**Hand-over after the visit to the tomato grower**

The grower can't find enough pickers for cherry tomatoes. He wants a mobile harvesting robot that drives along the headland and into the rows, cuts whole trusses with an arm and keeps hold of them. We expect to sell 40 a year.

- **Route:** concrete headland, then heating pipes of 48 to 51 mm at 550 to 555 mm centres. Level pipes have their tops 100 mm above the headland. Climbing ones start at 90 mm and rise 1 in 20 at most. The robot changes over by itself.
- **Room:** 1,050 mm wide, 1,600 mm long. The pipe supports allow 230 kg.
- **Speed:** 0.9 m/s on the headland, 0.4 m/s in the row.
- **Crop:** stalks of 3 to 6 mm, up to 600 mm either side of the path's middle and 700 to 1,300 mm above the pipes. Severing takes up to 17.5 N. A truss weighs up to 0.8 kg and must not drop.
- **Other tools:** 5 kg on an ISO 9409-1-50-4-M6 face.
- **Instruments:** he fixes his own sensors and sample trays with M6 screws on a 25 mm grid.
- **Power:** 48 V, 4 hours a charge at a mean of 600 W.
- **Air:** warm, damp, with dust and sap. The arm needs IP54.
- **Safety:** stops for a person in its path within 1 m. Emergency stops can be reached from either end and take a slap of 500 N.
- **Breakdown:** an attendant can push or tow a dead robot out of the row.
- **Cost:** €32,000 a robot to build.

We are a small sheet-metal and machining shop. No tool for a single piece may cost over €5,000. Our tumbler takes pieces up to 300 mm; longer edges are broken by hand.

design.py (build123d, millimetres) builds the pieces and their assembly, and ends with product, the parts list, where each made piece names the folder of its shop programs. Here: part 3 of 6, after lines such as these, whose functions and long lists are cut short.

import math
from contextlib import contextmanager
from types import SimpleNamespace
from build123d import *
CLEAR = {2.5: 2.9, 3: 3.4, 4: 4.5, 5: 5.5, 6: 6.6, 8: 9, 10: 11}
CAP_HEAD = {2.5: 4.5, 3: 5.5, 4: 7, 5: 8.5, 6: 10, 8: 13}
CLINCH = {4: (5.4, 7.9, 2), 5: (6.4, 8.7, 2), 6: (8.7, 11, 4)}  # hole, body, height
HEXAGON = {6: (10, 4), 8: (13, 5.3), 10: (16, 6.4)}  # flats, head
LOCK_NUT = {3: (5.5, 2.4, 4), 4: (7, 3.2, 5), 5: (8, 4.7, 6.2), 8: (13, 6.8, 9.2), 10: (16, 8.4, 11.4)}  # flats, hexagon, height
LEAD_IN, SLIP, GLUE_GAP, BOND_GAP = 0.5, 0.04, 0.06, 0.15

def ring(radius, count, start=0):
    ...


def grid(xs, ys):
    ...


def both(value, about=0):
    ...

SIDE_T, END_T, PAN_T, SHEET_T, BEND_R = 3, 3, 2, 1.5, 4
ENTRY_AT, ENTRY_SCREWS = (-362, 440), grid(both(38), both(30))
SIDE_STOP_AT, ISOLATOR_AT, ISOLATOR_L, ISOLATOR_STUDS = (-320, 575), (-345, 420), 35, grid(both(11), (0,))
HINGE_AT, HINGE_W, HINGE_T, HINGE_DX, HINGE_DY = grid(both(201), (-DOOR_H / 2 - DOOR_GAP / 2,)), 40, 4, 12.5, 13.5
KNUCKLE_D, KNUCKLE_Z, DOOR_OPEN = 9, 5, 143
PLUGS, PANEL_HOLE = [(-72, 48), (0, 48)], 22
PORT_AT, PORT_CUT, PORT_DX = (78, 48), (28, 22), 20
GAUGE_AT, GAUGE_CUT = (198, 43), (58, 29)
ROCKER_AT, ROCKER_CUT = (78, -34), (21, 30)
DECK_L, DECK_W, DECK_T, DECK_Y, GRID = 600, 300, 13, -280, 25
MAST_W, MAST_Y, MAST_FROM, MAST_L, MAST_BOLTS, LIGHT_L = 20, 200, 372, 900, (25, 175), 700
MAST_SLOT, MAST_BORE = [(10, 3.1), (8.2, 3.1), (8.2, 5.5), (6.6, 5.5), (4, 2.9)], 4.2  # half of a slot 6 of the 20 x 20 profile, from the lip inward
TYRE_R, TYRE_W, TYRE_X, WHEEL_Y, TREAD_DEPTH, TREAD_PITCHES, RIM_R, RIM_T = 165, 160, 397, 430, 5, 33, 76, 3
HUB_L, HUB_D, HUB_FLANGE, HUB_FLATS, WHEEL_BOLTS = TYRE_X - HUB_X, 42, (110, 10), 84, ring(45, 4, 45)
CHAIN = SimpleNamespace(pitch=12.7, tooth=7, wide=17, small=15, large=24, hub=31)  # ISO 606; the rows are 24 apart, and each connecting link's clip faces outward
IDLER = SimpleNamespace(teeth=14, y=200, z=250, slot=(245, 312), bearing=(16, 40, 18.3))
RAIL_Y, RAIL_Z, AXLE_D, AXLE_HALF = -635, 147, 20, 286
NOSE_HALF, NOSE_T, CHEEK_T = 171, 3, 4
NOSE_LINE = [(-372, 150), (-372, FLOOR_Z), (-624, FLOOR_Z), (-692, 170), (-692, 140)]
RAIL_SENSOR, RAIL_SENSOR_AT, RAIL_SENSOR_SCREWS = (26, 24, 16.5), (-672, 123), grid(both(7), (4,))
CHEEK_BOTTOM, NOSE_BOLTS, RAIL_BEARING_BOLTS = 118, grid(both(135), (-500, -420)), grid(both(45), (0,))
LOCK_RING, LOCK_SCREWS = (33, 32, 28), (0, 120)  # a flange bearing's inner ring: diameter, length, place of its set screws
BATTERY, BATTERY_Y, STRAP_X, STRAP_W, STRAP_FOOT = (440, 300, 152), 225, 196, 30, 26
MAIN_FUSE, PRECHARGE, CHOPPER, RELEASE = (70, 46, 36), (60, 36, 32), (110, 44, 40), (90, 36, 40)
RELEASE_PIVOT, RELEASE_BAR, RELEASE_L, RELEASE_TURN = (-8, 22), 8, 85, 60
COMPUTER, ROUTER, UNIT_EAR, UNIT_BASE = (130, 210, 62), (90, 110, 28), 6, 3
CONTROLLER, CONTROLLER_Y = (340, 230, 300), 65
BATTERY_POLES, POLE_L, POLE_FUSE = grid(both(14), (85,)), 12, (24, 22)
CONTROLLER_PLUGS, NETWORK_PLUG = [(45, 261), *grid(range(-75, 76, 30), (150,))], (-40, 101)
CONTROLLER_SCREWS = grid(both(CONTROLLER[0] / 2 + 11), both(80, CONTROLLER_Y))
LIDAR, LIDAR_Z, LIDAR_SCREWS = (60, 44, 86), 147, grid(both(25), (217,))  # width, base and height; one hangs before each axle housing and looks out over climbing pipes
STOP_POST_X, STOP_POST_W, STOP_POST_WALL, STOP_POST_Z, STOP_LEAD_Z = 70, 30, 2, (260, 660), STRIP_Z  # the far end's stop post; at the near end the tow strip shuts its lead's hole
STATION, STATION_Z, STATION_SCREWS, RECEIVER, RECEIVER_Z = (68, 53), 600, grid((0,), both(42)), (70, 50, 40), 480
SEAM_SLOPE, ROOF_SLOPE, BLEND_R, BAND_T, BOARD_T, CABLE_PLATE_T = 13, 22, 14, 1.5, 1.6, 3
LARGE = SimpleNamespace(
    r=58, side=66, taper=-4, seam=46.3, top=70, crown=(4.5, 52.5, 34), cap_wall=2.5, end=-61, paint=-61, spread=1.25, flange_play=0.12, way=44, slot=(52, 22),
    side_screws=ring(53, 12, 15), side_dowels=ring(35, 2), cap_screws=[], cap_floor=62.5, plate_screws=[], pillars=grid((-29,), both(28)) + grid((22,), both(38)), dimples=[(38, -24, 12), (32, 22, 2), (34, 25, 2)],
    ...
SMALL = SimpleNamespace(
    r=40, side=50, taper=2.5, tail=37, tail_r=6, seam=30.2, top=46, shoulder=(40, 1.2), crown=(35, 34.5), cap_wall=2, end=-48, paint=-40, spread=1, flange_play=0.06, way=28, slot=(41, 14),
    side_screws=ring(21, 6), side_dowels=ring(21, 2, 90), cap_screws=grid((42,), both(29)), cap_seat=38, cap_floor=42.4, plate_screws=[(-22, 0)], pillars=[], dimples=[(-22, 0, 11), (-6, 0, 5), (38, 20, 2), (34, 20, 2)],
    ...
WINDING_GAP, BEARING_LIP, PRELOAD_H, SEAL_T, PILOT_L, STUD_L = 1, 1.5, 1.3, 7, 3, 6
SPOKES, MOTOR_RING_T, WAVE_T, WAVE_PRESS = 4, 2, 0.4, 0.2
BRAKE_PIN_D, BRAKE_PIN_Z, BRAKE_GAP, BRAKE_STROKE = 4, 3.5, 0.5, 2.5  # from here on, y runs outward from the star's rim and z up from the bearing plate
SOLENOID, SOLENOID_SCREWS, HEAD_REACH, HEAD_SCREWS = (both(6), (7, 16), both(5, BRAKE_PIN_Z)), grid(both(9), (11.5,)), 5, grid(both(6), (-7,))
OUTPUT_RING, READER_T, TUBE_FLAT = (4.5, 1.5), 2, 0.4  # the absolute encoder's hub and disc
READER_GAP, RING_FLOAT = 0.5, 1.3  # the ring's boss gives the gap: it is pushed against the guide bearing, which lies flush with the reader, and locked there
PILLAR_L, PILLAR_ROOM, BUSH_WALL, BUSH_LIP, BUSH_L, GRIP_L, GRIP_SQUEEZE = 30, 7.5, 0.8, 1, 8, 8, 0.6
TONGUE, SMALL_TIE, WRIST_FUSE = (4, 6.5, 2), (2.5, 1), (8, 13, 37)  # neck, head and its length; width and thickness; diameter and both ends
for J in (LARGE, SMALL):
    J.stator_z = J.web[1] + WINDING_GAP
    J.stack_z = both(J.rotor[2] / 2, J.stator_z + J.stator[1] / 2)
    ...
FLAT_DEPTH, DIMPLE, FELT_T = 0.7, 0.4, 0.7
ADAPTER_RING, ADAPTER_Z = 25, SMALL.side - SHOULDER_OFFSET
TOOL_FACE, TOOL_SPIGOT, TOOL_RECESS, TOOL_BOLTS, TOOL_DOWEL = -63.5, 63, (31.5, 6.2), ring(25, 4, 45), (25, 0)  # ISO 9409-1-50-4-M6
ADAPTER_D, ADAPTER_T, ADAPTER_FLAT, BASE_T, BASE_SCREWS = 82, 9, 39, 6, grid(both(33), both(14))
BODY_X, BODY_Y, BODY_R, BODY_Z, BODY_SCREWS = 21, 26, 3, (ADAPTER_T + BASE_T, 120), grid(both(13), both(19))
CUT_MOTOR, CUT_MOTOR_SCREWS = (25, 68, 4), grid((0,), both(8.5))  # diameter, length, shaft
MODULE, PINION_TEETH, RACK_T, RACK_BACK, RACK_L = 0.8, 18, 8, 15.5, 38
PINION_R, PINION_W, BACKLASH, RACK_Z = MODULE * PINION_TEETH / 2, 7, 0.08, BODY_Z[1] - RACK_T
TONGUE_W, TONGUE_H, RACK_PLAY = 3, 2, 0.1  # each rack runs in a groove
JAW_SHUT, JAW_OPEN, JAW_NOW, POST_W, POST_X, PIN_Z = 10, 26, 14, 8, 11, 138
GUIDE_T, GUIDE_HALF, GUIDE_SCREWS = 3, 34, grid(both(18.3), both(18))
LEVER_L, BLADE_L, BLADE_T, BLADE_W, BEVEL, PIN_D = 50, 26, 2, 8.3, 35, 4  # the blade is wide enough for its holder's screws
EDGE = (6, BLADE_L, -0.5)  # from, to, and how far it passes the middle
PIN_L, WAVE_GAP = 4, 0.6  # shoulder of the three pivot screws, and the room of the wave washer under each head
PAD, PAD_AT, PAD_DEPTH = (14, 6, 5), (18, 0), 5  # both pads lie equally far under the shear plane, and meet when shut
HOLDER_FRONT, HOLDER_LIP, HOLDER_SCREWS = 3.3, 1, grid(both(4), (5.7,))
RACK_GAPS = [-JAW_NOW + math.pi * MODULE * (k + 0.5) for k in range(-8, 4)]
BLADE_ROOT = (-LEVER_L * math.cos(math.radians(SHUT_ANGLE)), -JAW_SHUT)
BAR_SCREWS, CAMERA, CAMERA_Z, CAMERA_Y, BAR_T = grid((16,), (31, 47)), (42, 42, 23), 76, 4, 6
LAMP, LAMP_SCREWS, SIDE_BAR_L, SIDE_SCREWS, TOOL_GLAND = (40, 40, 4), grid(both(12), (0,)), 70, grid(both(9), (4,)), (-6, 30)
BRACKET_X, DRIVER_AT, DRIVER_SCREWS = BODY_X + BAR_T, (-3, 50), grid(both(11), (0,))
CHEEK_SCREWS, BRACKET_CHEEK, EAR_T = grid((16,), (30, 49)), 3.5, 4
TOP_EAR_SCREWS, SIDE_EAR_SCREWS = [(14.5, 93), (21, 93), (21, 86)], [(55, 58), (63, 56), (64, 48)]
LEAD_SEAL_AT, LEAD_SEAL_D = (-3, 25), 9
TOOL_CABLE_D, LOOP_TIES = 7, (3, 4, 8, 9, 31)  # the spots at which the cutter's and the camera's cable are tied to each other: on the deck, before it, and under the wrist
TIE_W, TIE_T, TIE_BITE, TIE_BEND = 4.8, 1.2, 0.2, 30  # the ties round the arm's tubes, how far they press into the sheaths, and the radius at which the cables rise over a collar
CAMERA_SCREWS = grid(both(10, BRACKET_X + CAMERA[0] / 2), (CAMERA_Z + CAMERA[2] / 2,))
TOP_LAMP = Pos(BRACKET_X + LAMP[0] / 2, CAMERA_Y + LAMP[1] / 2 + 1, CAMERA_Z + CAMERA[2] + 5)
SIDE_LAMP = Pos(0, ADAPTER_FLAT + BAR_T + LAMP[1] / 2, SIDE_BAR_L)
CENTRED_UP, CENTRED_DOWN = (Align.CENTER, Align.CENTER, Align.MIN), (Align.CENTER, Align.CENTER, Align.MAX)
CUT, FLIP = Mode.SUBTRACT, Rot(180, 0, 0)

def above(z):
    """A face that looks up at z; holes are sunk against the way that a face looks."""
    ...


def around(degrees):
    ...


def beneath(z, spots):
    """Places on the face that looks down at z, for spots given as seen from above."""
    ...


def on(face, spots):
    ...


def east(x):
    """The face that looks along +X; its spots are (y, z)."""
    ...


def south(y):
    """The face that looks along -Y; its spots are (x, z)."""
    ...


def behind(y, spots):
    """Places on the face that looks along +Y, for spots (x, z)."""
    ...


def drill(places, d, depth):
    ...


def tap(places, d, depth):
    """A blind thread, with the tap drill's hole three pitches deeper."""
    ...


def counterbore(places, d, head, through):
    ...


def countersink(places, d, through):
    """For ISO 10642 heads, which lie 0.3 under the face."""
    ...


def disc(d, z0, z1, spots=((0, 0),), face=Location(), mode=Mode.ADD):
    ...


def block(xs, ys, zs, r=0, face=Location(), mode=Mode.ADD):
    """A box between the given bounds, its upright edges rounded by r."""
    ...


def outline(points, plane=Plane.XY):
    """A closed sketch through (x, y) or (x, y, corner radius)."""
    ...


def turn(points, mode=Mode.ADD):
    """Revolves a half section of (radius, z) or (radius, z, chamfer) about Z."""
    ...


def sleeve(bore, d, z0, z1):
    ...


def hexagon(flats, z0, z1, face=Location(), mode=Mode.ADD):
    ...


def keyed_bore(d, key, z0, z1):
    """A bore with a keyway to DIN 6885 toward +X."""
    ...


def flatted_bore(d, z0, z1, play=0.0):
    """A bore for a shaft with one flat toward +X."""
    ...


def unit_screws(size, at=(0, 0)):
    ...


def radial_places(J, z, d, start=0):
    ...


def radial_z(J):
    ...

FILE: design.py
def make_elbow_adapter():
    """Joins the elbow's output to the forearm's roll joint; z as in the elbow joint."""
    J, pilot = LARGE, SMALL.way / 2 - SLIP
    mouth, ring_end = J.flange_z + J.collar_l, J.end - ADAPTER_RING
    with BuildPart() as adapter:
        turn([(pilot - 3, ADAPTER_Z + 6), (pilot - 3, ADAPTER_Z - 3), (pilot, ADAPTER_Z - 3, LEAD_IN), (pilot, ADAPTER_Z), (SMALL.r - 2, ADAPTER_Z), (J.r, ring_end), (J.r, ring_end + 1),
              (J.collar_d / 2, ring_end + 1), (J.collar_d / 2, mouth), (J.flange_d / 2, mouth, LEAD_IN), (J.flange_d / 2, J.flange_z), (J.flange_d / 2 - 3, J.flange_z),
              (J.flange_d / 2 - 3, ring_end + 2), (SMALL.r - 3, ADAPTER_Z + 6)])
        drill(on(above(ADAPTER_Z + 6), SMALL.side_screws), CLEAR[4], 6)
        drill(on(above(ADAPTER_Z + 6), SMALL.side_dowels), 5.05, 6)
        countersink(radial_places(J, radial_z(J), J.collar_d), J.radial[0], 6)
    return adapter.part


# Cutter
def make_tool_adapter():
    with BuildPart() as adapter:
        turn([(6, 0), (TOOL_SPIGOT / 2, 0), (TOOL_SPIGOT / 2, -5.5, LEAD_IN), (ADAPTER_D / 2, -5.5, LEAD_IN), (ADAPTER_D / 2, ADAPTER_T, LEAD_IN), (6, ADAPTER_T)])
        block(both(ADAPTER_D / 2), (ADAPTER_FLAT, ADAPTER_D), (-5.5, ADAPTER_T), mode=CUT)
        counterbore(on(above(ADAPTER_T), TOOL_BOLTS), 6, 6.2, ADAPTER_T)
        drill(on(above(ADAPTER_T), [TOOL_DOWEL]), 6.05, ADAPTER_T)
        drill(on(above(ADAPTER_T), BASE_SCREWS), 4, ADAPTER_T + 5.5)
        tap(on(Rot(0, 0, 180) * south(-ADAPTER_FLAT), SIDE_SCREWS), 4, 7)
    return adapter.part


def make_cutter_base():
    with BuildPart() as base:
        block(both(39), both(BODY_Y + 2), (0, BASE_T), 14)
        drill(on(above(BASE_T), BASE_SCREWS), CLEAR[4], BASE_T)
        countersink(beneath(0, BODY_SCREWS), 4, BASE_T)
    return base.part


def make_cutter_body():
    with BuildPart() as body:
        block(both(BODY_X), both(BODY_Y), BODY_Z, BODY_R)
        block(both(RACK_BACK + RACK_PLAY), both(BODY_Y), (RACK_Z, BODY_Z[1]), mode=CUT)
        for x in both(RACK_BACK - TONGUE_W / 2):
            block(both(TONGUE_W / 2 + RACK_PLAY, x), both(BODY_Y), (RACK_Z - TONGUE_H, RACK_Z), mode=CUT)
        disc(CUT_MOTOR[0] + 1, BODY_Z[0], RACK_Z - 4, mode=CUT)
        drill([above(RACK_Z)], 7, 4)
        countersink(on(above(RACK_Z), CUT_MOTOR_SCREWS), 3, 4)
        tap(beneath(BODY_Z[0], BODY_SCREWS), 4, 9)
        tap(on(above(BODY_Z[1]), GUIDE_SCREWS), 3, 8)
        tap(on(east(BODY_X), BAR_SCREWS), 4, 7)
        tap(on(east(BODY_X), TOP_EAR_SCREWS), 3, 7)
        tap(behind(BODY_Y, CHEEK_SCREWS), 3, 5.5)
        drill(on(east(BODY_X), [TOOL_GLAND]), 12, BODY_X - 6)
        drill(behind(BODY_Y, [LEAD_SEAL_AT]), LEAD_SEAL_D, BODY_Y - 9)
    return body.part


def gear_gap(teeth, module, backlash):
    """The gap between two involute teeth of 20 degrees, about +X."""
    pitch_r, slant = module * teeth / 2, math.radians(20)
    base, root, tip = pitch_r * math.cos(slant), pitch_r - 1.25 * module, pitch_r + 1.3 * module

    def flank(r):
        roll = math.acos(base / max(r, base))
        return (math.pi * module / 2 + backlash) / (2 * pitch_r) + (math.tan(roll) - roll) - (math.tan(slant) - slant)

    side = [(r * math.cos(flank(r)), r * math.sin(flank(r))) for r in (base + (tip - base) * k / 4 for k in range(5))]
    foot = (root * math.cos(flank(base)), root * math.sin(flank(base)))
    with BuildSketch() as gap:
        with BuildLine():
            for way in (1, -1):
                Spline(*[(x, way * y) for x, y in side])
                Line((foot[0], way * foot[1]), (side[0][0], way * side[0][1]))
            Line(foot, (foot[0], -foot[1]))
            Line(side[-1], (side[-1][0], -side[-1][1]))
        make_face()
    return gap.sketch


def make_cutter_pinion():
    with BuildPart() as pinion:
        disc(2 * (PINION_R + MODULE), 0, PINION_W)
        gap = gear_gap(PINION_TEETH, MODULE, BACKLASH)
        extrude([face for k in range(PINION_TEETH) for face in (Rot(0, 0, 360 * k / PINION_TEETH) * gap).faces()], PINION_W, dir=(0, 0, 1), mode=CUT)
        flatted_bore(CUT_MOTOR[2], 0, PINION_W)
    return pinion.part


def make_rack_jaw():
    """A rack with the post that carries one blade; y = 0 at the post."""
    tip, root, slant = PINION_R - MODULE, PINION_R + 1.25 * MODULE, math.tan(math.radians(20))
    with BuildPart() as jaw:
        block((tip, RACK_BACK), (POST_W / 2 - RACK_L, POST_W / 2), (RACK_Z + RACK_PLAY, BODY_Z[1] - RACK_PLAY))
        block((RACK_BACK - TONGUE_W, RACK_BACK), (POST_W / 2 - RACK_L, POST_W / 2), (RACK_Z - TONGUE_H + 0.3, RACK_Z + 1))
        block((tip, POST_X), both(POST_W / 2), (RACK_Z + 1, PIN_Z + POST_W / 2))
        block((BLADE_T, tip), both(POST_W / 2), (BODY_Z[1] + GUIDE_T + 1, PIN_Z + POST_W / 2))
        for y in RACK_GAPS:
            half = (math.pi * MODULE / 2 + BACKLASH) / 2
            gap = [(x, y + way * (half + (PINION_R - x) * slant)) for x, way in ((tip, -1), (root, -1), (root, 1), (tip, 1))]
            extrude(outline(gap, Plane(above(RACK_Z))), RACK_T, mode=CUT)
        drill([east(POST_X) * Pos(0, PIN_Z)], 3, POST_X)
        drill([east(0) * Pos(0, PIN_Z) * FLIP], PIN_D + 0.1, PIN_L - WAVE_GAP)
    return jaw.part


def make_rack_guide():
    """Keeps the racks in; the ends of its windows stop the jaws."""
    with BuildPart() as guide:
        block(both(BODY_X + 2), both(GUIDE_HALF), (0, GUIDE_T), 4)
        near, far = JAW_SHUT - POST_W / 2, JAW_OPEN + POST_W / 2
        block((0, POST_X + 1.5), (near, far), (0, GUIDE_T), 1, mode=CUT)
        block((-POST_X - 1.5, 0), (-far, -near), (0, GUIDE_T), 1, mode=CUT)
        drill(on(above(GUIDE_T), GUIDE_SCREWS), CLEAR[3], GUIDE_T)
    return guide.part

def blade_blank():
    with BuildPart() as blank:
        with BuildSketch():
            SlotCenterPoint((BLADE_ROOT[0] / 2, BLADE_ROOT[1] / 2), BLADE_ROOT, 8)
            Circle(4.5)
            add(outline([(0, EDGE[2]), (0, 4.5), (11, BLADE_W), (BLADE_L, BLADE_W, 3), (BLADE_L, EDGE[2])]))
        extrude(amount=BLADE_T)
        drill(on(above(BLADE_T), [(0, 0), BLADE_ROOT]), PIN_D + 0.05, BLADE_T)
        drill(on(Pos(PAD_AT[0], 0, BLADE_T), HOLDER_SCREWS), CLEAR[2.5], BLADE_T)
    return blank.part


def make_blade():
    """One half of the snips: pivot at the origin, edge along +X."""
    run = BLADE_T / math.tan(math.radians(BEVEL))
    with BuildPart() as blade:
        add(blade_blank())
        extrude(outline([(EDGE[2], 0), (EDGE[2], BLADE_T), (EDGE[2] + run, BLADE_T)], Plane(east(EDGE[0]))), EDGE[1] - EDGE[0], mode=CUT)
    return blade.part


def make_stalk_pad():
    """Holds the stalk under the cut. At 40 Shore A a stalk of 3 sinks 1.5 into each pad with at least 18 N, one of 6 sinks 3 with about 48 N."""
    with BuildPart() as pad:
        block(both(PAD[0] / 2), (0, PAD[1]), (0, PAD[2]))
    return pad.part


def pad_holder_blank(roof):
    high = roof + PAD[2] + HOLDER_LIP
    with BuildPart() as blank:
        block(both(PAD[0] / 2), (HOLDER_FRONT, BLADE_W), (0, high))
        drill(beneath(0, HOLDER_SCREWS), 2.5, high)
    return blank.part


def pad_holder(roof):
    """A channel that backs a pad and carries it."""
    with BuildPart() as holder:
        add(pad_holder_blank(roof))
        block(both(PAD[0] / 2), (0, PAD_AT[1] + PAD[1]), (roof, roof + PAD[2]), mode=CUT)
    return holder.part


def make_upper_pad_holder():
    return pad_holder(PAD_DEPTH)


def make_lower_pad_holder():
    return pad_holder(PAD_DEPTH - BLADE_T)


def make_camera_bracket():
    """Seats on two faces of the cutter's body, so that it comes back to the same place."""
    front, start = CAMERA_Z + CAMERA[2], BODY_Z[0] + 9
    with BuildPart() as bracket:
        block((BODY_X, BRACKET_X), (CAMERA_Y, BODY_Y + BRACKET_CHEEK), (start, front + 5))
        block((BODY_X - 8.5, BODY_X), (BODY_Y, BODY_Y + BRACKET_CHEEK), (start, front + 5))
        block((BRACKET_X, BRACKET_X + CAMERA[0]), (CAMERA_Y, CAMERA_Y + BAR_T), (CAMERA_Z, front - 0.5))
        extrude(outline([(BRACKET_X, CAMERA_Z - 18), (BRACKET_X + 16, CAMERA_Z), (BRACKET_X, CAMERA_Z)], Plane(south(CAMERA_Y))), -BAR_T)
        drill(on(east(BRACKET_X), BAR_SCREWS), CLEAR[4], BAR_T)
        drill(on(east(BRACKET_X), TOP_EAR_SCREWS), CLEAR[3], BAR_T)
        drill(on(south(BODY_Y), CHEEK_SCREWS), CLEAR[3], BRACKET_CHEEK)
        drill(on(south(CAMERA_Y), CAMERA_SCREWS), CLEAR[3], BAR_T)
    return bracket.part


def make_top_lamp_holder():
    front = CAMERA_Z + CAMERA[2]
    with BuildPart() as holder:
        block((BRACKET_X, BRACKET_X + LAMP[0]), (CAMERA_Y + 1, BODY_Y + 6), (front, front + 5))
        block((BRACKET_X, BRACKET_X + EAR_T), (CAMERA_Y + BAR_T + 0.5, BODY_Y + BRACKET_CHEEK), (front - 18, front))
        drill(on(east(BRACKET_X + EAR_T), TOP_EAR_SCREWS), CLEAR[3], EAR_T)
        drill(on(TOP_LAMP, LAMP_SCREWS), CLEAR[3], 5)
    return holder.part


def make_lamp_bracket():
    outside, top = ADAPTER_FLAT + BAR_T, SIDE_BAR_L - 5
    with BuildPart() as bracket:
        block(both(18), (ADAPTER_FLAT, outside), (-5, SIDE_BAR_L))
        extrude(outline([(outside, top - 40), (outside + 24, top - 22), (outside + 24, top), (outside, top)], Plane.YZ), EAR_T / 2, both=True)
        drill(on(south(ADAPTER_FLAT), SIDE_SCREWS), CLEAR[4], BAR_T)
        drill(on(south(ADAPTER_FLAT) * Pos(*DRIVER_AT), DRIVER_SCREWS), CLEAR[3], BAR_T)
        drill(on(east(EAR_T / 2), SIDE_EAR_SCREWS), CLEAR[3], EAR_T)
    return bracket.part


def make_side_lamp_holder():
    outside, top = ADAPTER_FLAT + BAR_T, SIDE_BAR_L - 5
    with BuildPart() as holder:
        block(both(18), (outside + 0.5, outside + 26), (top, SIDE_BAR_L))
        block((EAR_T / 2, 1.5 * EAR_T), (outside + 4, outside + 24), (top - 22, top))
        drill(on(east(1.5 * EAR_T), SIDE_EAR_SCREWS), CLEAR[3], EAR_T)
        drill(on(SIDE_LAMP, LAMP_SCREWS), CLEAR[3], 5)
    return holder.part


# Standard parts
def shank(d, length):
    turn([(0, 0), (d / 2, 0), (d / 2, -length, 0.1 * d), (0, -length)])


def make_cap_screw(d, length):
    with BuildPart() as screw:
        turn([(0, d), (CAP_HEAD[d] / 2, d, 0.1 * d), (CAP_HEAD[d] / 2, 0), (d / 2, 0), (d / 2, -length, 0.1 * d), (0, -length)])
        hexagon(0.8 * d, 0.45 * d, d, mode=CUT)
    return screw.part


def make_button_screw(d, length):
    head, high = {2.5: 4.7, 3: 5.7, 4: 7.6, 5: 9.5, 6: 10.5, 8: 14}[d] / 2, 0.55 * d
    with BuildPart() as screw:
        turn([(0, high), (0.42 * head, high), (0.8 * head, 0.6 * high), (head, 0.15 * high), (head, 0), (d / 2, 0), (d / 2, -length, 0.1 * d), (0, -length)])
        hexagon(0.6 * d, 0.3 * high, high, mode=CUT)
    return screw.part


def make_pan_screw(d, length):
    head, high = {3: (2.8, 2.4), 4: (4, 3.1), 5: (4.75, 3.7)}[d]
    with BuildPart() as screw:
        turn([(0, high), (0.5 * head, high), (head, 0.45 * high), (head, 0), (d / 2, 0), (d / 2, -length, 0.1 * d), (0, -length)])
        for angle in (0, 90):
            block(both(0.5 * head), both(0.1 * d), (0.4 * high, high), face=around(angle), mode=CUT)
    return screw.part


def make_countersunk_screw(d, length):
    with BuildPart() as screw:
        turn([(0, 0), (1.12 * d, 0), (d / 2, -0.62 * d), (d / 2, -length, 0.1 * d), (0, -length)])
        hexagon(0.62 * d, -0.4 * d, 0, mode=CUT)
    return screw.part


def make_hexagon_bolt(d, length):
    with BuildPart() as bolt:
        hexagon(HEXAGON[d][0], 0, HEXAGON[d][1])
        shank(d, length)
    return bolt.part


def make_set_screw(d, length):
    with BuildPart() as screw:
        shank(d, length)
        hexagon(d / 2, -d / 2, 0, mode=CUT)
    return screw.part


def make_lock_nut(d):
    flats, waist, high = LOCK_NUT[d]
    with BuildPart() as nut:
        hexagon(flats, 0, waist)
        disc(0.9 * flats, waist, high)
        disc(d, 0, high, mode=CUT)
    return nut.part


def make_clinch_nut(d):
    hole, body, high = CLINCH[d]
    with BuildPart() as nut:
        turn([(d / 2, -0.9), (hole / 2, -0.9), (hole / 2, 0), (body / 2, 0), (body / 2, high), (d / 2, high)])
    return nut.part


def make_tube(bore, d, length):
    with BuildPart() as tube:
        sleeve(bore, d, 0, length)
    return tube.part


def make_dowel(d, length):
    with BuildPart() as dowel:
        turn([(0, 0), (d / 2, 0, 0.1 * d), (d / 2, length, 0.1 * d), (0, length)])
    return dowel.part


def make_key(key):
    """Lies along Y, its back toward +Z."""
    with BuildPart() as part:
        block(both(key[0] / 2), both(key[2] / 2), (0, key[1]), key[0] / 2 - 0.001)
    return part.part


def make_shoulder_screw(length):
    with BuildPart() as screw:
        turn([(0, 2.5), (3.5, 2.5, 0.3), (3.5, 0), (PIN_D / 2 - 0.01, 0), (PIN_D / 2 - 0.01, -length), (1.5, -length), (1.5, -length - 6, 0.3), (0, -length - 6)])
        hexagon(2, 1, 2.5, mode=CUT)
    return screw.part


def make_bearing_ring(sizes, outer):
    """The row of balls stands on the inner ring and runs in the outer ring's groove."""
    bore, d, wide = sizes
    parting, middle, gap = (bore + 0.32 * (d - bore)) / 2, wide / 2, 0.05 if outer else 0
    track = [(parting + gap, 0), (parting + gap, middle - 1), (parting + gap + 1, middle), (parting + gap, middle + 1), (parting + gap, wide)]
    with BuildPart() as race:
        seat = (d if outer else bore) / 2
        turn(track + [(seat, wide, 0.3), (seat, 0, 0.3)])
    return race.part


def make_gland(d, bore):
    with BuildPart() as gland:
        disc(d, -8, 0)
        hexagon(1.3 * d, 0, 4)
        hexagon(1.2 * d, 5.5, 5.5 + 0.5 * d)
        turn([(0, 4), (0.55 * d, 4), (0.55 * d, 6 + 0.6 * d), (bore / 2 + 1.5, 6 + 0.85 * d), (0, 6 + 0.85 * d)])
        disc(bore, -8, 6 + d, mode=CUT)
    return gland.part


def make_grommet(hole, sheet, leads):
    """Its membrane is pierced to the size of each lead."""
    r = hole / 2
    with BuildPart() as grommet:
        turn([(0, 1.5), (0, 3), (r + 3, 3, 1), (r + 3, 0), (r, 0), (r, -sheet), (r + 0.6, -sheet), (r - 0.5, -sheet - 3), (r - 3, -sheet - 3), (r - 3, 1.5)])
        for d, *spot in leads:
            disc(d, 0, 3, [spot], mode=CUT)
    return grommet.part


def make_slot_nut():
    """Lies in the mast's slot toward +X."""
    _, (lip, _), (_, half), (knee, _), (floor, foot) = MAST_SLOT
    side = [(lip, half - 0.4), (knee + 0.2, half - 0.4), (floor + 0.6, foot)]
    with BuildPart() as nut:
        extrude(outline(side + [(x, -y) for x, y in side[::-1]]), 6, both=True)
        drill([east(lip)], 5, lip - floor)
    return nut.part


def make_post_plug():
    half, inside = STOP_POST_W / 2, STOP_POST_W / 2 - STOP_POST_WALL + 0.04
    with BuildPart() as plug:
        block(both(half), both(half), (0, 3), STOP_POST_WALL + 1)
        block(both(inside), both(inside), (-11, 0), 2)
        block(both(inside - 2), both(inside - 2), (-11, 0), 1, mode=CUT)
    return plug.part


def tied_spots(d):
    """The middles of the cutter's and the camera's cable, side by side on a tube."""
    return grid((math.sqrt((d + TOOL_CABLE_D) ** 2 - TOOL_CABLE_D ** 2) / 2,), both(-TOOL_CABLE_D / 2))


def make_cable_tie(d, head=0):
    """Drawn tight round a tube and both cables. Its head lies on the cables, or on the tube at an angle from them."""
    (x, y), r = tied_spots(d)[0], TOOL_CABLE_D / 2 - TIE_BITE
    leaves = math.degrees(math.atan2(y, x) + math.acos((d / 2 - r) / math.hypot(x, y)))
    with BuildPart() as tie:
        with BuildSketch():
            for grown, mode in ((TIE_T, Mode.ADD), (0, CUT)):
                with BuildLine():
                    back = CenterArc((0, 0), d / 2 + grown, leaves, 360 - 2 * leaves)
                    low, high = CenterArc((x, -y), r + grown, -leaves, leaves), CenterArc((x, y), r + grown, 0, leaves)
                    for start, end in ((back, low), (low, high), (high, back)):
                        Line(start @ 1, end @ 0)
                make_face(mode=mode)
        extrude(amount=TIE_W / 2, both=True)
        block((TIE_T / 2, 6), both(4), both(3.8), 0, around(head) * Pos(d / 2 if head else x + r, 0))
    return tie.part


def make_loop_tie():
    """Drawn tight round two cables, 0.2 into their sheaths."""
    with BuildPart() as tie:
        with BuildSketch():
            SlotCenterToCenter(TOOL_CABLE_D, TOOL_CABLE_D + 2)
            SlotCenterToCenter(TOOL_CABLE_D, TOOL_CABLE_D - 0.4, mode=CUT)
        extrude(amount=2.4, both=True)
        block(both(4), (TOOL_CABLE_D / 2 + 0.4, TOOL_CABLE_D / 2 + 5.8), both(3.8))
    return tie.part


def make_cable_clip():
    with BuildPart() as clip:
        block((-7, 14), both(7), (0, 2), 2)
        disc(14, -6, 6, [(14, 7)], south(0))
        disc(10, -7, 7, [(14, 7)], south(0), CUT)
        drill([above(2)], CLEAR[6], 2)
    return clip.part


# Bought units of the carrier
def crown(x):
    """Radius of the tread at x across the tyre."""
    return TYRE_R - 9 * (x / 70) ** 2


def tyre_section(depth):
    half, shoulder = TYRE_W / 2, TYRE_W / 2 - 10
    with BuildSketch(Plane.XZ) as section:
        with BuildLine():
            ThreePointArc(*[(crown(x) - depth, x) for x in (-shoulder, 0, shoulder)])
            for side in (1, -1):
                ThreePointArc((crown(shoulder) - depth, side * shoulder), (148 - depth, side * (half - 2.5 - depth / 5)), (128, side * half))
                ThreePointArc((128, side * half), (102, side * (half - 3)), (RIM_R + 10, side * (half - 12)))
                Line((RIM_R + 10, side * (half - 12)), (RIM_R, side * (half - 12)))
            Line((RIM_R, 12 - half), (RIM_R, half - 12))
        make_face()
    return section.sketch


def tread_block(start, end, along):
    """One chevron of the turf tread, from start to end across the tyre."""
    wave, swing, long = 17, 2.8, 11.6
    across = [start, *[wave * k for k in range(-4, 5) if start < wave * k < end], end]
    middle = [(along + swing * (2 * abs((x / wave) % 2 - 1) - 1), x) for x in across]
    return outline([(s - long / 2, x) for s, x in middle] + [(s + long / 2, x) for s, x in middle[::-1]], Plane(east(135)))


def make_tyre():
    """One pitch of the tread, repeated all round."""
    rows, span = ([(-80, -53), (-49, -19), (-15, 15), (19, 49), (53, 80)], [(-80, -36), (-32, -2), (2, 32), (36, 80)]), 360 / TREAD_PITCHES
    with BuildPart() as pitch:
        extrude([(around(k * span / 2) * tread_block(*across, 0)).face() for k in range(3) for across in rows[k % 2]], 35)
        revolve(tyre_section(0), Axis.Z, span, mode=Mode.INTERSECT)
        revolve(tyre_section(TREAD_DEPTH), Axis.Z, span)
    skin = pitch.faces() - pitch.faces().filter_by(GeomType.PLANE).sort_by(SortBy.AREA)[-2:]
    return Solid(Shell([around(k * span) * face for k in range(TREAD_PITCHES) for face in skin]))


def make_rim():
    half = TYRE_W / 2 - 12
    with BuildPart() as rim:
        turn([(RIM_R, -half), (RIM_R + 9, -half), (RIM_R + 9, -half - 2), (RIM_R - 2, -half - 2), (RIM_R - 2, 0), (24.1, 0), (24.1, RIM_T), (RIM_R - 2, RIM_T),
              (RIM_R - 2, half + 2), (RIM_R + 9, half + 2), (RIM_R + 9, half), (RIM_R, half)])
        drill(on(above(RIM_T), WHEEL_BOLTS), CLEAR[10], RIM_T)
    return rim.part


def tip_radius(chain, teeth):
    return round(chain.pitch / 2 / math.sin(math.pi / teeth) + 0.15 * chain.pitch, 1)


def sprocket_teeth(chain, teeth, z):
    tip = tip_radius(chain, teeth)
    disc(2 * tip, z, z + chain.tooth)
    disc(0.7 * chain.pitch, z, z + chain.tooth, ring(tip - 0.08 * chain.pitch, teeth), mode=CUT)


def make_sprocket(chain, teeth, bore, key, twin=False, set_screw=True):
    with BuildPart() as sprocket:
        disc(sprocket_hub(bore), 0, chain.hub)
        for z in (0, chain.hub - chain.tooth)[not twin:]:
            sprocket_teeth(chain, teeth, z)
        keyed_bore(bore + 0.04, key, 0, chain.hub)
        if set_screw:
            drill([south(-sprocket_hub(bore) / 2) * Pos(0, chain.hub / 2)], 6, sprocket_hub(bore) / 2)
    return sprocket.part


def make_chain_idler():
    """With its bearing's outer ring."""
    with BuildPart() as idler:
        sprocket_teeth(CHAIN, IDLER.teeth, -CHAIN.tooth / 2)
        disc(IDLER.bearing[1], -6, 6)
        turn([(0, -6), (12.05, -6), (12.05, -2.1), (14.15, 0), (12.05, 2.1), (12.05, 6), (0, 6)], CUT)
    return idler.part


def make_chain_idler_ring():
    bore, _, wide = IDLER.bearing
    with BuildPart() as race:
        turn([(bore / 2, -wide / 2), (12, -wide / 2), (12, -2), (14, 0), (12, 2), (12, wide / 2), (bore / 2, wide / 2)])
    return race.part


def sprocket_hub(bore):
    return {14: 26, 20: 36, 25: 44}[bore]


def make_chain(chain, wheels):
    """The loop round the sprockets (y, z, teeth), taken anticlockwise."""
    def loop(grow):
        circles = [(Vector(y, z), tip_radius(chain, teeth) + grow) for y, z, teeth in wheels]
        pairs = list(zip(circles, circles[1:] + circles[:1]))
        leaves = [math.atan2((b - a).Y, (b - a).X) - math.acos((ra - rb) / (b - a).length) for (a, ra), (b, rb) in pairs]

        def rim(circle, angle):
            return circle[0] + Vector(math.cos(angle), math.sin(angle)) * circle[1]

        with BuildSketch() as plan:
            with BuildLine():
                for (here, onward), meets, leave in zip(pairs, leaves[-1:] + leaves, leaves):
                    ThreePointArc(*[rim(here, meets + part * ((leave - meets) % math.tau)) for part in (0, 0.5, 1)])
                    Line(rim(here, leave), rim(onward, leave))
            make_face()
        return plan.sketch

    with BuildPart() as part:
        extrude(loop(0.3 * chain.pitch), chain.wide / 2, both=True)
        extrude(loop(-0.6 * chain.pitch), chain.wide / 2, both=True, mode=CUT)
        extrude(loop(0.02), chain.tooth / 2 + 0.4, both=True, mode=CUT)
    return part.part


def release_stop(motor):
    """Where the sleeve of a Bowden cable seats on a gearmotor; its wire pulls the brake's lever."""
    return (-0.36 * motor.body - 11, 0, 50 - motor.long)


def make_gearmotor(motor):
    """Its flange's face is z = 0."""
    half, gears, (wire, _, seat) = motor.flange / 2, 0.4 * motor.long, release_stop(motor)
    with BuildPart() as case:
        block(both(half), both(half), (-motor.plate, 0), 4)
        disc(motor.body, -gears, -motor.plate)
        block(both(0.4 * motor.body), both(0.4 * motor.body), (30 - motor.long, -gears), 5)
        disc(0.72 * motor.body, -motor.long, 30 - motor.long)
        for zs in ((10 - motor.long, 13 - motor.long), (seat - 4, seat)):
            block((wire - 5, 0), both(5), zs, 2)
        disc(1.5, 13 - motor.long, seat - 4, [(wire, 0)])
        drill(on(above(0), motor.bolts), CLEAR[motor.screw], motor.plate)
        disc(motor.shaft + 0.1, -30, 0, mode=CUT)
        disc(motor.shaft + 10.1, -24.05, -7.95, mode=CUT)
        disc(motor.shaft + 10.1, -8, 0, mode=CUT)
    return case.part


def motor_key(motor):
    return (6, 6, 20, 3.5) if motor.shaft > 17 else (5, 5, 20, 3)


def make_gearmotor_shaft(motor):
    wide, high, long, deep = motor_key(motor)
    with BuildPart() as shaft:
        disc(motor.shaft, -29.9, motor.nose)
        disc(motor.shaft + 10, -24, -1)
        block((0, motor.shaft / 2 - deep + high), both(wide / 2 - 0.01), (motor.nose - long - 4, motor.nose - 4))
    return shaft.part


def make_rail_bearing_ring():
    d, length, screw_z = LOCK_RING
    with BuildPart() as race:
        sleeve(AXLE_D + SLIP / 2, d, 0, length)
        drill([around(angle) * south(-d / 2) * Pos(0, screw_z) for angle in LOCK_SCREWS], 5, d / 2)
    return race.part


def make_rail_bearing():
    with BuildPart() as housing:
        reach = RAIL_BEARING_BOLTS[1][0]
        extrude(outline([(-reach - 24, 0, 11), (0, -34, 29), (reach + 24, 0, 11), (0, 34, 29)]), 11)
        turn([(0, 0), (29, 0), (29, 25, 3), (0, 25)])
        disc(33.2, 0, 25, mode=CUT)
        drill(on(above(11), RAIL_BEARING_BOLTS), 12, 11)
        disc(6, 28, 35, [(0, 17)], south(0))
    return housing.part


def hinge_leaf(side, knuckles):
    """The leaf on the door lies toward +Y; the other one carries the pin."""
    with BuildPart() as leaf:
        block(both(HINGE_W / 2), sorted((side * KNUCKLE_Z, side * HINGE_W / 2)), (0, HINGE_T), 2)
        for xs in knuckles:
            block(xs, sorted((0, side * HINGE_DY)), (0.5, HINGE_T))
            disc(KNUCKLE_D, *xs, [(0, KNUCKLE_Z)], east(0))
        disc(4 + 0.1 * (side > 0), *both(HINGE_W / 2), [(0, KNUCKLE_Z)], east(0), CUT if side > 0 else Mode.ADD)
        drill(on(above(HINGE_T), grid(both(HINGE_DX), (side * HINGE_DY,))), CLEAR[5], HINGE_T)
    return leaf.part


def make_door_hinge():
    return hinge_leaf(-1, [(-HINGE_W / 2, -7), (7, HINGE_W / 2)])


def make_door_hinge_leaf():
    return hinge_leaf(1, [both(6.9)])


def make_blanking_plug():
    r = PANEL_HOLE / 2
    with BuildPart() as plug:
        turn([(0, 1.6), (r + 1.5, 1.6, 0.8), (r + 1.5, 0), (r - 0.05, 0), (r - 0.05, -SHEET_T), (r + 0.4, -SHEET_T), (r - 0.6, -8), (r - 1.6, -8), (r - 1.6, 0), (0, 0)])
    return plug.part


def snap_body(cut, deep):
    """The body of a unit that snaps into a window of the door."""
    half_w, half_h = cut[0] / 2, cut[1] / 2
    block(both(half_w - 0.15), both(half_h - 0.15), (-deep, 0))
    for side in (1, -1):
        extrude(outline([(side * (half_h - 1), -SHEET_T), (side * (half_h + 0.4), -SHEET_T), (side * (half_h - 1), -9)], Plane.YZ), 4, both=True)


def make_charge_gauge():
    with BuildPart() as gauge:
        snap_body(GAUGE_CUT, 14)
        block(both(30.5), both(16.5), (0, 2.5), 1.5)
        block((-24, 12), (-5, 10), (2, 2.5), 1, mode=CUT)
        disc(5, 2.5, 3.2, [(2, -10), (16, -10)])
    return gauge.part


def make_light_switch():
    with BuildPart() as switch:
        snap_body(ROCKER_CUT, 22)
        block(both(12), both(18.5), (0, 2.5), 2)
    return switch.part


def make_light_switch_rocker():
    with BuildPart() as rocker:
        extrude(outline([(-11, 2.5), (11, 2.5), (11, 4), (0, 5), (-10.5, 9)], Plane.YZ), 7.5, both=True)
    return rocker.part


def make_charging_port():
    with BuildPart() as port:
        block(both(PORT_CUT[0] / 2 - 0.3), both(PORT_CUT[1] / 2 - 0.3), (-22, 0))
        extrude(outline([(-PORT_DX - 9, 0, 4.5), (-12, -14), (12, -14), (PORT_DX + 9, 0, 4.5), (12, 14), (-12, 14)]), 3)
        block(both(15), both(13), (3, 9), 4)
        disc(5, -12, 12, [(14, 7)], east(0))
        block(both(3), (-16, -12), (6, 9))
        drill(on(above(3), grid(both(PORT_DX), (0,))), CLEAR[3], 3)
    return port.part


def make_push_button(d, deep):
    with BuildPart() as button:
        turn([(0, 1.6), (d / 2 - 3, 1.6), (d / 2 - 3, 1), (d / 2 - 2.2, 1), (d / 2 - 2.2, 2), (d / 2 + 1.5, 2, 1), (d / 2 + 1.5, 0), (d / 2, 0), (d / 2, -14), (d / 2 - 2, -14), (d / 2 - 2, -deep), (0, -deep)])
    return button.part


def make_stop_button():
    r = PANEL_HOLE / 2
    with BuildPart() as button:
        turn([(0, 32), (20, 32, 5), (20, 20), (10, 20), (10, 10), (15, 10, 1), (15, 0), (r, 0), (r, -14), (r - 1.5, -14), (r - 1.5, -36), (0, -36)])
    return button.part


def make_stop_station():
    wide, deep = STATION
    with BuildPart() as station:
        block(both(wide / 2), both(wide / 2), (0, deep), 6)
        block(both(MAST_W / 2), both(STATION_SCREWS[1][1] + 7), (0, UNIT_BASE), 3)
        drill(on(above(UNIT_BASE), STATION_SCREWS), CLEAR[5], UNIT_BASE)
    return station.part


def make_stop_station_knob():
    with BuildPart() as knob:
        turn([(0, 32), (20, 32, 5), (20, 20), (10, 20), (10, 10), (15, 10, 1), (15, 0), (0, 0)])
    return knob.part


def make_battery_isolator():
    """Its neck comes through the wall from inside; z = 0 is the wall's inner face."""
    with BuildPart() as isolator:
        turn([(0, -ISOLATOR_L), (22, -ISOLATOR_L, 2), (22, 0), (PANEL_HOLE / 2, 0), (PANEL_HOLE / 2, 14), (0, 14)])
        block(both(3), both(10), (14, 30), 2)
        disc(40, -ISOLATOR_L - 20, -ISOLATOR_L)  # the cover over its studs
        disc(8.2, -ISOLATOR_L - 20, -ISOLATOR_L - 12, ISOLATOR_STUDS, mode=CUT)
    return isolator.part


def make_panel_nut():
    with BuildPart() as nut:
        hexagon(25, 0, 4)
        disc(PANEL_HOLE, 0, 4, mode=CUT)
    return nut.part


def make_unit(size, fins=0):
    """An electric unit on two ears, its terminals along the top."""
    long, wide, high = size
    with BuildPart() as unit:
        block(both(wide / 2), both(long / 2 + 2 * UNIT_EAR), (0, UNIT_BASE), 3)
        block(both(wide / 2), both(long / 2), (UNIT_BASE, high - 6), 2)
        block(both(wide / 2 - 4), (long / 2 - 16, long / 2 - 4), (high - 6, high))
        for k in range(fins):
            block(both(1.5, (k + 0.5) * wide / fins - wide / 2), (4 - long / 2, long / 2 - 22), (high - 6, high))
        drill(on(above(UNIT_BASE), unit_screws(size)), CLEAR[4], UNIT_BASE)
    return unit.part


def make_brake_release():
    """The lever latches at both ends of its slot."""
    (y, z), half, reach = RELEASE_PIVOT, RELEASE_BAR / 2, RELEASE[0]
    with BuildPart() as base:
        add(make_unit(RELEASE))
        lean = math.radians(RELEASE_TURN)
        slot = [(y + half, z + reach), (y + half, z - 2 * half), (y - half, z - 2 * half), (y - half * math.cos(lean), z - half * math.sin(lean))]
        extrude(outline(slot + [(slot[-1][0] - reach * math.sin(lean), slot[-1][1] + reach * math.cos(lean))], Plane.YZ), half + 0.1, both=True, mode=CUT)
        disc(RELEASE_BAR + 0.1, *both(half + 6.1), [RELEASE_PIVOT], east(0), CUT)
    return base.part


def make_brake_release_lever():
    (y, z), half = RELEASE_PIVOT, RELEASE_BAR / 2
    with BuildPart() as lever:
        block(both(half), both(half, y), (z, z + RELEASE_L))
        disc(RELEASE_BAR, *both(half + 6), [RELEASE_PIVOT], east(0))
        disc(2 * RELEASE_BAR, z + RELEASE_L - 35, z + RELEASE_L, [(0, y)])
    return lever.part


def pole_face(x, z):
    return south(-BATTERY[1] / 2 - POLE_L) * Pos(x, z)


def make_battery():
    long, wide, high = BATTERY
    with BuildPart() as battery:
        Box(long, wide, high, align=CENTRED_UP)
        fillet(battery.edges(), 6)
        disc(16, 0, POLE_L, BATTERY_POLES, south(-wide / 2))
        drill([pole_face(*BATTERY_POLES[1])], 8, POLE_L)
    return battery.part


def make_pole_fuse():
    """It is screwed onto the plus pole, and its cap covers pole and lug."""
    d, long = POLE_FUSE
    with BuildPart() as fuse:
        turn([(0, long), (d / 2, long, 3), (d / 2, 1 - POLE_L), (8.5, 1 - POLE_L), (8.5, 0), (4, 0), (4, -10, 0.8), (0, -10)])
    return fuse.part


def make_arm_controller():
    long, wide, high = CONTROLLER
    with BuildPart() as box:
        x, y = long / 2, wide / 2
        extrude(outline([(-x, -y), (x - 22, -y), (x, 14 - y), (x, y - 14), (x - 22, y), (-x, y)]), high)
        block(both(x + 20), both(y - 20), (0, UNIT_BASE), 4)
        for k in range(9):
            block(both(24, 85), both(2.5, high - 30 - 12 * k), (-3, 0), face=south(-y), mode=CUT)
        block((-120, 40), (high - 110, high - 40), (0, 14), 4, south(-y))
        block((-x - 42, -x), both(5, CONTROLLER_PLUGS[0][0]), both(7, CONTROLLER_PLUGS[0][1]), 2)
        disc(9, -x - 10, -x, [(CONTROLLER_PLUGS[0][0] + 30, high - 22)], east(0))
        disc(22, -x - 20, -x, CONTROLLER_PLUGS[1:] + [NETWORK_PLUG], east(0))
        drill(on(above(UNIT_BASE), [(sx, sy - CONTROLLER_Y) for sx, sy in CONTROLLER_SCREWS]), CLEAR[5], UNIT_BASE)
    return box.part


def lidar_screws():
    return behind(NOSE_LINE[-1][0] - NOSE_T, LIDAR_SCREWS)


def make_lidar():
    """It hangs head down, with its back on the plate before the axle housing, and scans 23 mm over its lowest point."""
    (wide, base, high), back = LIDAR, NOSE_LINE[-1][0] - NOSE_T
    with BuildPart() as lidar:
        block(both(wide / 2), (back - wide, back), (LIDAR_Z + high - base, LIDAR_Z + high), 2)
        with Locations((0, back - wide / 2, LIDAR_Z)):
            Cone(wide / 2 - 6, wide / 2 - 1, high - base, align=CENTRED_UP)
        drill(lidar_screws(), 3, 7)
    return lidar.part


def make_rail_sensor():
    long, high, wide = RAIL_SENSOR
    with BuildPart() as sensor:
        block(both(long / 2), both(high / 2), (0, wide), 2)
        counterbore(on(above(wide), RAIL_SENSOR_SCREWS), 3, 4, wide)
    return sensor.part


def make_light_sensor():
    with BuildPart() as sensor:
        block(both(47), (-22, 12), (0, UNIT_BASE), 3)
        block(both(31.5), (-22, 38), (0, 36), 3)
        block(both(32), (-22.5, 38.5), (27, 36), 3)
        with Locations((0, 8, 30)):
            Sphere(14)
        disc(6, 34.5, 36, grid(both(25), both(24, 8)), mode=CUT)
        hexagon(15, 0, 20, south(-22) * Pos(3, 15))
        disc(11, 20, 27, [(3, 15)], south(-22))
        drill(on(above(UNIT_BASE), grid(both(1.5 * GRID), (0,))), CLEAR[6], UNIT_BASE)
    return sensor.part


def make_light_strip():
    with BuildPart() as strip:
        block(both(6), (0, LIGHT_L), (0, 1.5))
        with Locations(*[(0, y, 1.5) for y in range(10, LIGHT_L, 20)]):
            Box(5, 5, 1.4, align=CENTRED_UP)
    return strip.part


def make_cable_entry():
    with BuildPart() as entry:
        block(both(46), both(38), (0, 4), 5)
        disc(12, 0, 4, grid(both(9), (0,)), mode=CUT)
        drill(on(above(4), ENTRY_SCREWS), CLEAR[3], 4)
    return entry.part


# Bought units of the joints
def reducer_top(J):
    return J.end + J.out_l


def make_reducer_body(J):
    """The fixed spline and the crossed roller bearing's outer ring."""
    race, cam, middle = J.out_d / 2 + 0.05, J.cam_d / 2 + 0.05, (J.ring[0] + reducer_top(J)) / 2
    with BuildPart() as body:
        turn([(race, J.ring[0]), (J.ring_d / 2, J.ring[0], 0.3), (J.ring_d / 2, J.ring[1]), ((J.pilot_d - SLIP) / 2, J.ring[1]), ((J.pilot_d - SLIP) / 2, J.end + J.reducer_l, LEAD_IN), (cam, J.end + J.reducer_l),
              (cam, reducer_top(J) + 0.1), (race, reducer_top(J) + 0.1), (race, middle + 1.6), (race + 1.6, middle), (race, middle - 1.6)])
        drill(beneath(J.ring[0], J.ring_screws), CLEAR[J.ring_screw[0]], J.ring[1] - J.ring[0])
    return body.part


def make_reducer_output(J):
    """The driven spline and the crossed roller bearing's inner ring."""
    race, middle = J.out_d / 2, (J.ring[0] + reducer_top(J)) / 2
    with BuildPart() as output:
        turn([(J.out_bore / 2, J.end, LEAD_IN), (race, J.end, 0.3), (race, middle - 1.5), (race + 1.5, middle), (race, middle + 1.5), (race, reducer_top(J)),
              (J.out_bore / 2 - 2, reducer_top(J)), (J.out_bore / 2 - 2, J.seal_z + SEAL_T), (J.out_bore / 2, J.seal_z + SEAL_T)])
        drill(beneath(J.end, J.out_screws), J.out_screw[0], J.out_l - 3)
    return output.part


def make_wave_generator(J):
    with BuildPart() as cam:
        disc(J.cam_d, *J.cam_z)
        flatted_bore(J.nose_d, *J.cam_z)
    return cam.part


def make_stator(J):
    (d, long), bore, head = J.stator, J.rotor[1] / 2 + 0.6, (J.stator[1] - J.rotor[2]) / 2
    with BuildPart() as stator:
        turn([(bore + 1, 0), (d / 2 - 2, 0, 1), (d / 2 - 2, head), (d / 2, head), (d / 2, long - head), (d / 2 - 2, long - head), (d / 2 - 2, long, 1), (bore + 1, long),
              (bore + 1, long - head), (bore, long - head), (bore, head), (bore + 1, head)])
    return stator.part


def make_shaft_seal(J):
    """DIN 3760 A; keeps the reducer's grease from the output flange and the hollow shaft. Its lip is drawn at its free size."""
    lip, r = J.seal_d / 2 - 0.15, J.out_bore / 2
    with BuildPart() as seal:
        turn([(lip + 1, 0), (r, 0), (r, SEAL_T, LEAD_IN), (r - 2, SEAL_T), (r - 2, 1.5), (lip + 2.5, 1.5), (lip + 2.5, 5.5), (lip + 1, 5.5), (lip, 4.5)])
    return seal.part


def make_wave_spring(bore, d, thick, fitted):
    """It stands on z = 0, and its crests are drawn WAVE_PRESS into what they press on."""
    r, rise = (bore + d) / 4, fitted + WAVE_PRESS - thick
    half = [(0.1 * r, rise), (0.6 * r, 0), (0.72 * r, 0), (0.95 * r, rise), (d, rise)]
    wave = [(-x, z) for x, z in half[::-1]] + half
    with BuildPart() as spring:
        sleeve(bore, d, 0, rise + thick)
        extrude(outline(wave + [(x, z + thick) for x, z in wave[::-1]], Plane.XZ), d, both=True, mode=Mode.INTERSECT)
    return spring.part


def make_disc_spring(J):
    """It stands on its outer edge, and its inner edge is drawn WAVE_PRESS into what it presses on."""
    (bore, d, thick), rise = J.spring, J.spring_h[1] + WAVE_PRESS - J.spring[2]
    with BuildPart() as spring:
        turn([(d / 2, 0), (d / 2, thick), (bore / 2, rise + thick), (bore / 2, rise)])
    return spring.part

def make_circlip(J):
    """DIN 471."""
    groove, thick = J.circlip
    with BuildPart() as clip:
        sleeve(groove, groove + 5, 0, thick)
        block((0, groove), both(1.5), (0, thick), mode=CUT)
    return clip.part


def make_motor_encoder_ring(J):
    """Its hub backs the clutch's spring, and centres the small one."""
    with BuildPart() as part:
        disc(J.motor_ring_d, 0, MOTOR_RING_T)
        if J is SMALL:
            disc(J.spring[0] - 0.2, -J.spring[2], 0)
        flatted_bore(J.tail_d, -J.spring[2], MOTOR_RING_T)
    return part.part


def ring_screw_face(J):
    return east(J.guide[0] / 2 + 3.5) * Pos(0, OUTPUT_RING[0] / 2)


def make_output_encoder_ring(J):
    (hub, disc_t), bore = OUTPUT_RING, J.guide[0] / 2
    with BuildPart() as part:
        turn([(bore, 0), (bore + 3.5, 0), (bore + 3.5, hub), (J.encoder_d / 2, hub), (J.encoder_d / 2, hub + disc_t), (bore + 1.2, hub + disc_t),
              (bore + 1.2, hub + disc_t + READER_GAP), (bore, hub + disc_t + READER_GAP)])
        drill([ring_screw_face(J)], 3, 5)
    return part.part


def make_standoff(length):
    with BuildPart() as standoff:
        hexagon(5, 0, length)
        shank(3, STUD_L)
        drill([above(length)], 3, STUD_L + 1)
    return standoff.part


def make_brake_solenoid():
    """Without current its spring puts the pin 2 deep between the star's spokes."""
    (front, back), axis = SOLENOID[1], [(0, BRAKE_PIN_Z)]
    with BuildPart() as solenoid:
        block(*SOLENOID)
        block(both(11.5), both(2.5, SOLENOID_SCREWS[0][1]), (0, 2), 1)
        disc(BRAKE_PIN_D + 0.1, 1.5 - back, -front, axis, south(0), CUT)
        disc(BRAKE_PIN_D + 1.1, -front - BRAKE_STROKE - 2.1, -front - 1, axis, south(0), CUT)
        drill(on(above(2), SOLENOID_SCREWS), CLEAR[2.5], 2)
    return solenoid.part


def make_brake_pin():
    """It stands pulled back, as under current; its collar ends the stroke."""
    (front, back), axis = SOLENOID[1], [(0, BRAKE_PIN_Z)]
    with BuildPart() as pin:
        disc(BRAKE_PIN_D - SLIP, 1.5 - back, -BRAKE_GAP, axis, south(0))
        disc(BRAKE_PIN_D + 1, -front - BRAKE_STROKE - 2, -front - BRAKE_STROKE - 1, axis, south(0))
    return pin.part


def make_encoder_head():
    with BuildPart() as head:
        block(both(9), both(3, HEAD_SCREWS[0][1]), (0, 2), 1)
        block(both(3), (-10, -2), (0, 8.9))
        block(both(3), (-2, HEAD_REACH - 0.5), (4.9, 8.9))
        drill(on(above(2), HEAD_SCREWS), CLEAR[2.5], 2)
    return head.part


def make_cable_grip(J):
    """Holds the cores where they leave the centre tube, so that they twist over its whole length."""
    with BuildPart() as grip:
        turn([(0, 0), (J.tube[1] / 2 + GRIP_SQUEEZE, 0), (J.tube[1] / 2 + GRIP_SQUEEZE, GRIP_L, 1), (0, GRIP_L)])
        for d, x in J.grip_holes.items():
            disc(d, 0, GRIP_L, [(x, 0)], mode=CUT)
    return grip.part


def make_tongue_tie(d):
    """Round a cable plate's tongue, whose top is z = 0, and what lies on it."""
    (wide, thick), half = SMALL_TIE, TONGUE[0] / 2
    with BuildPart() as tie:
        with BuildSketch(Plane.YZ):
            for grow, mode in ((thick, Mode.ADD), (0, CUT)):
                reach = max(half, d / 2) + grow
                add(outline([(-reach, -CABLE_PLATE_T - grow), (reach, -CABLE_PLATE_T - grow), (reach, d + grow, d / 2 + grow - 0.1), (-reach, d + grow, d / 2 + grow - 0.1)]), mode=mode)
        extrude(amount=wide / 2, both=True)
        block(both(2), both(2.2), (-CABLE_PLATE_T - 4, -CABLE_PLATE_T - thick / 2))
    return tie.part


def make_wrist_fuse():
    d, start, end = WRIST_FUSE
    with BuildPart() as fuse:
        turn([(0, start), (d / 2, start, 2), (d / 2, end, 2), (0, end)])
    return fuse.part


# Bought units of the cutter
def make_cutter_motor():
    d, long, shaft = CUT_MOTOR
    with BuildPart() as motor:
        turn([(0, -long), (d / 2 - 0.5, -long, 1), (d / 2 - 0.5, -24), (d / 2, -24), (d / 2, 0), (3.45, 0), (3.45, 2.5), (shaft / 2 + 0.03, 2.5), (shaft / 2 + 0.03, -10), (0, -10)])
        drill(on(above(0), CUT_MOTOR_SCREWS), 3, 6)
    return motor.part


def make_cutter_motor_shaft():
    d = CUT_MOTOR[2]
    with BuildPart() as shaft:
        disc(d, -9.95, 4.5 + PINION_W)
        block((d / 2 - FLAT_DEPTH, d), both(d), (4.5, 4.5 + PINION_W), mode=CUT)
    return shaft.part


def make_camera():
    """Looks along +Z; its mounting side is y = 0."""
    wide, high, deep = CAMERA
    with BuildPart() as camera:
        block((0, wide), (-high, 0), (0, deep), 4)
        block((3, wide - 3), (3 - high, -3), (deep - 0.6, deep), 3, mode=CUT)
        disc(8, deep - 1.5, deep, grid((wide / 2,), both(9, -high / 2)), mode=CUT)
        drill(on(around(180) * south(0), [(BRACKET_X - x, z - CAMERA_Z) for x, z in CAMERA_SCREWS]), 3, 5)
    return camera.part


def make_tool_lamp():
    with BuildPart() as lamp:
        block(both(LAMP[0] / 2), both(LAMP[1] / 2), (0, LAMP[2]), 1)
        drill(beneath(0, LAMP_SCREWS), 3, LAMP[2] - 0.5)
    return lamp.part


def make_cutter_driver():
    with BuildPart() as driver:
        block(both(15), both(12), (-10, 0), 2)
        drill(on(above(0), DRIVER_SCREWS), 3, 6)
    return driver.part


def make_lead_seal():
    with BuildPart() as seal:
        turn([(0, -6), (LEAD_SEAL_D / 2 + 0.4, -6, LEAD_IN), (LEAD_SEAL_D / 2 + 0.4, 0), (LEAD_SEAL_D / 2 + 1.5, 0), (LEAD_SEAL_D / 2 + 1.5, 1), (0, 1)])
        disc(3, -6, 1, grid(both(2), (0,)), mode=CUT)
    return seal.part


# Where each copy stands, what it moves with, and the order in which it is fitted
PIECES, PLACES, BODIES, JOINS, JOINTS, COUPLES, DRIVES, CABLES = {}, {}, {"frame": []}, [], [], [], [], []
STEPS, STOPS, LOOPS = [[]], [], []
X, Y, Z, HOME = Vector(1, 0, 0), Vector(0, 1, 0), Vector(0, 0, 1), Location()


def point(frame, spot=(0, 0, 0)):
    return [round(value, 3) for value in (frame * Pos(*spot)).position]


def heading(frame, way=Z):
    return [round(value, 6) for value in (frame * Pos(way)).position - frame.position]


def stand(piece, body, places):
    """Names new copies of a piece."""
    known = PLACES.setdefault(piece, [])
    names = [f"{piece}-{len(known) + k + 1}" for k in range(len(places))]
    known += places
    BODIES.setdefault(body, []).extend(names)
    return names


def newest(piece):
    return f"{piece}-{len(PLACES[piece])}"


def step(names, way, travel):
    STEPS[-1].append({"put": names, "from": way, "travel": travel})
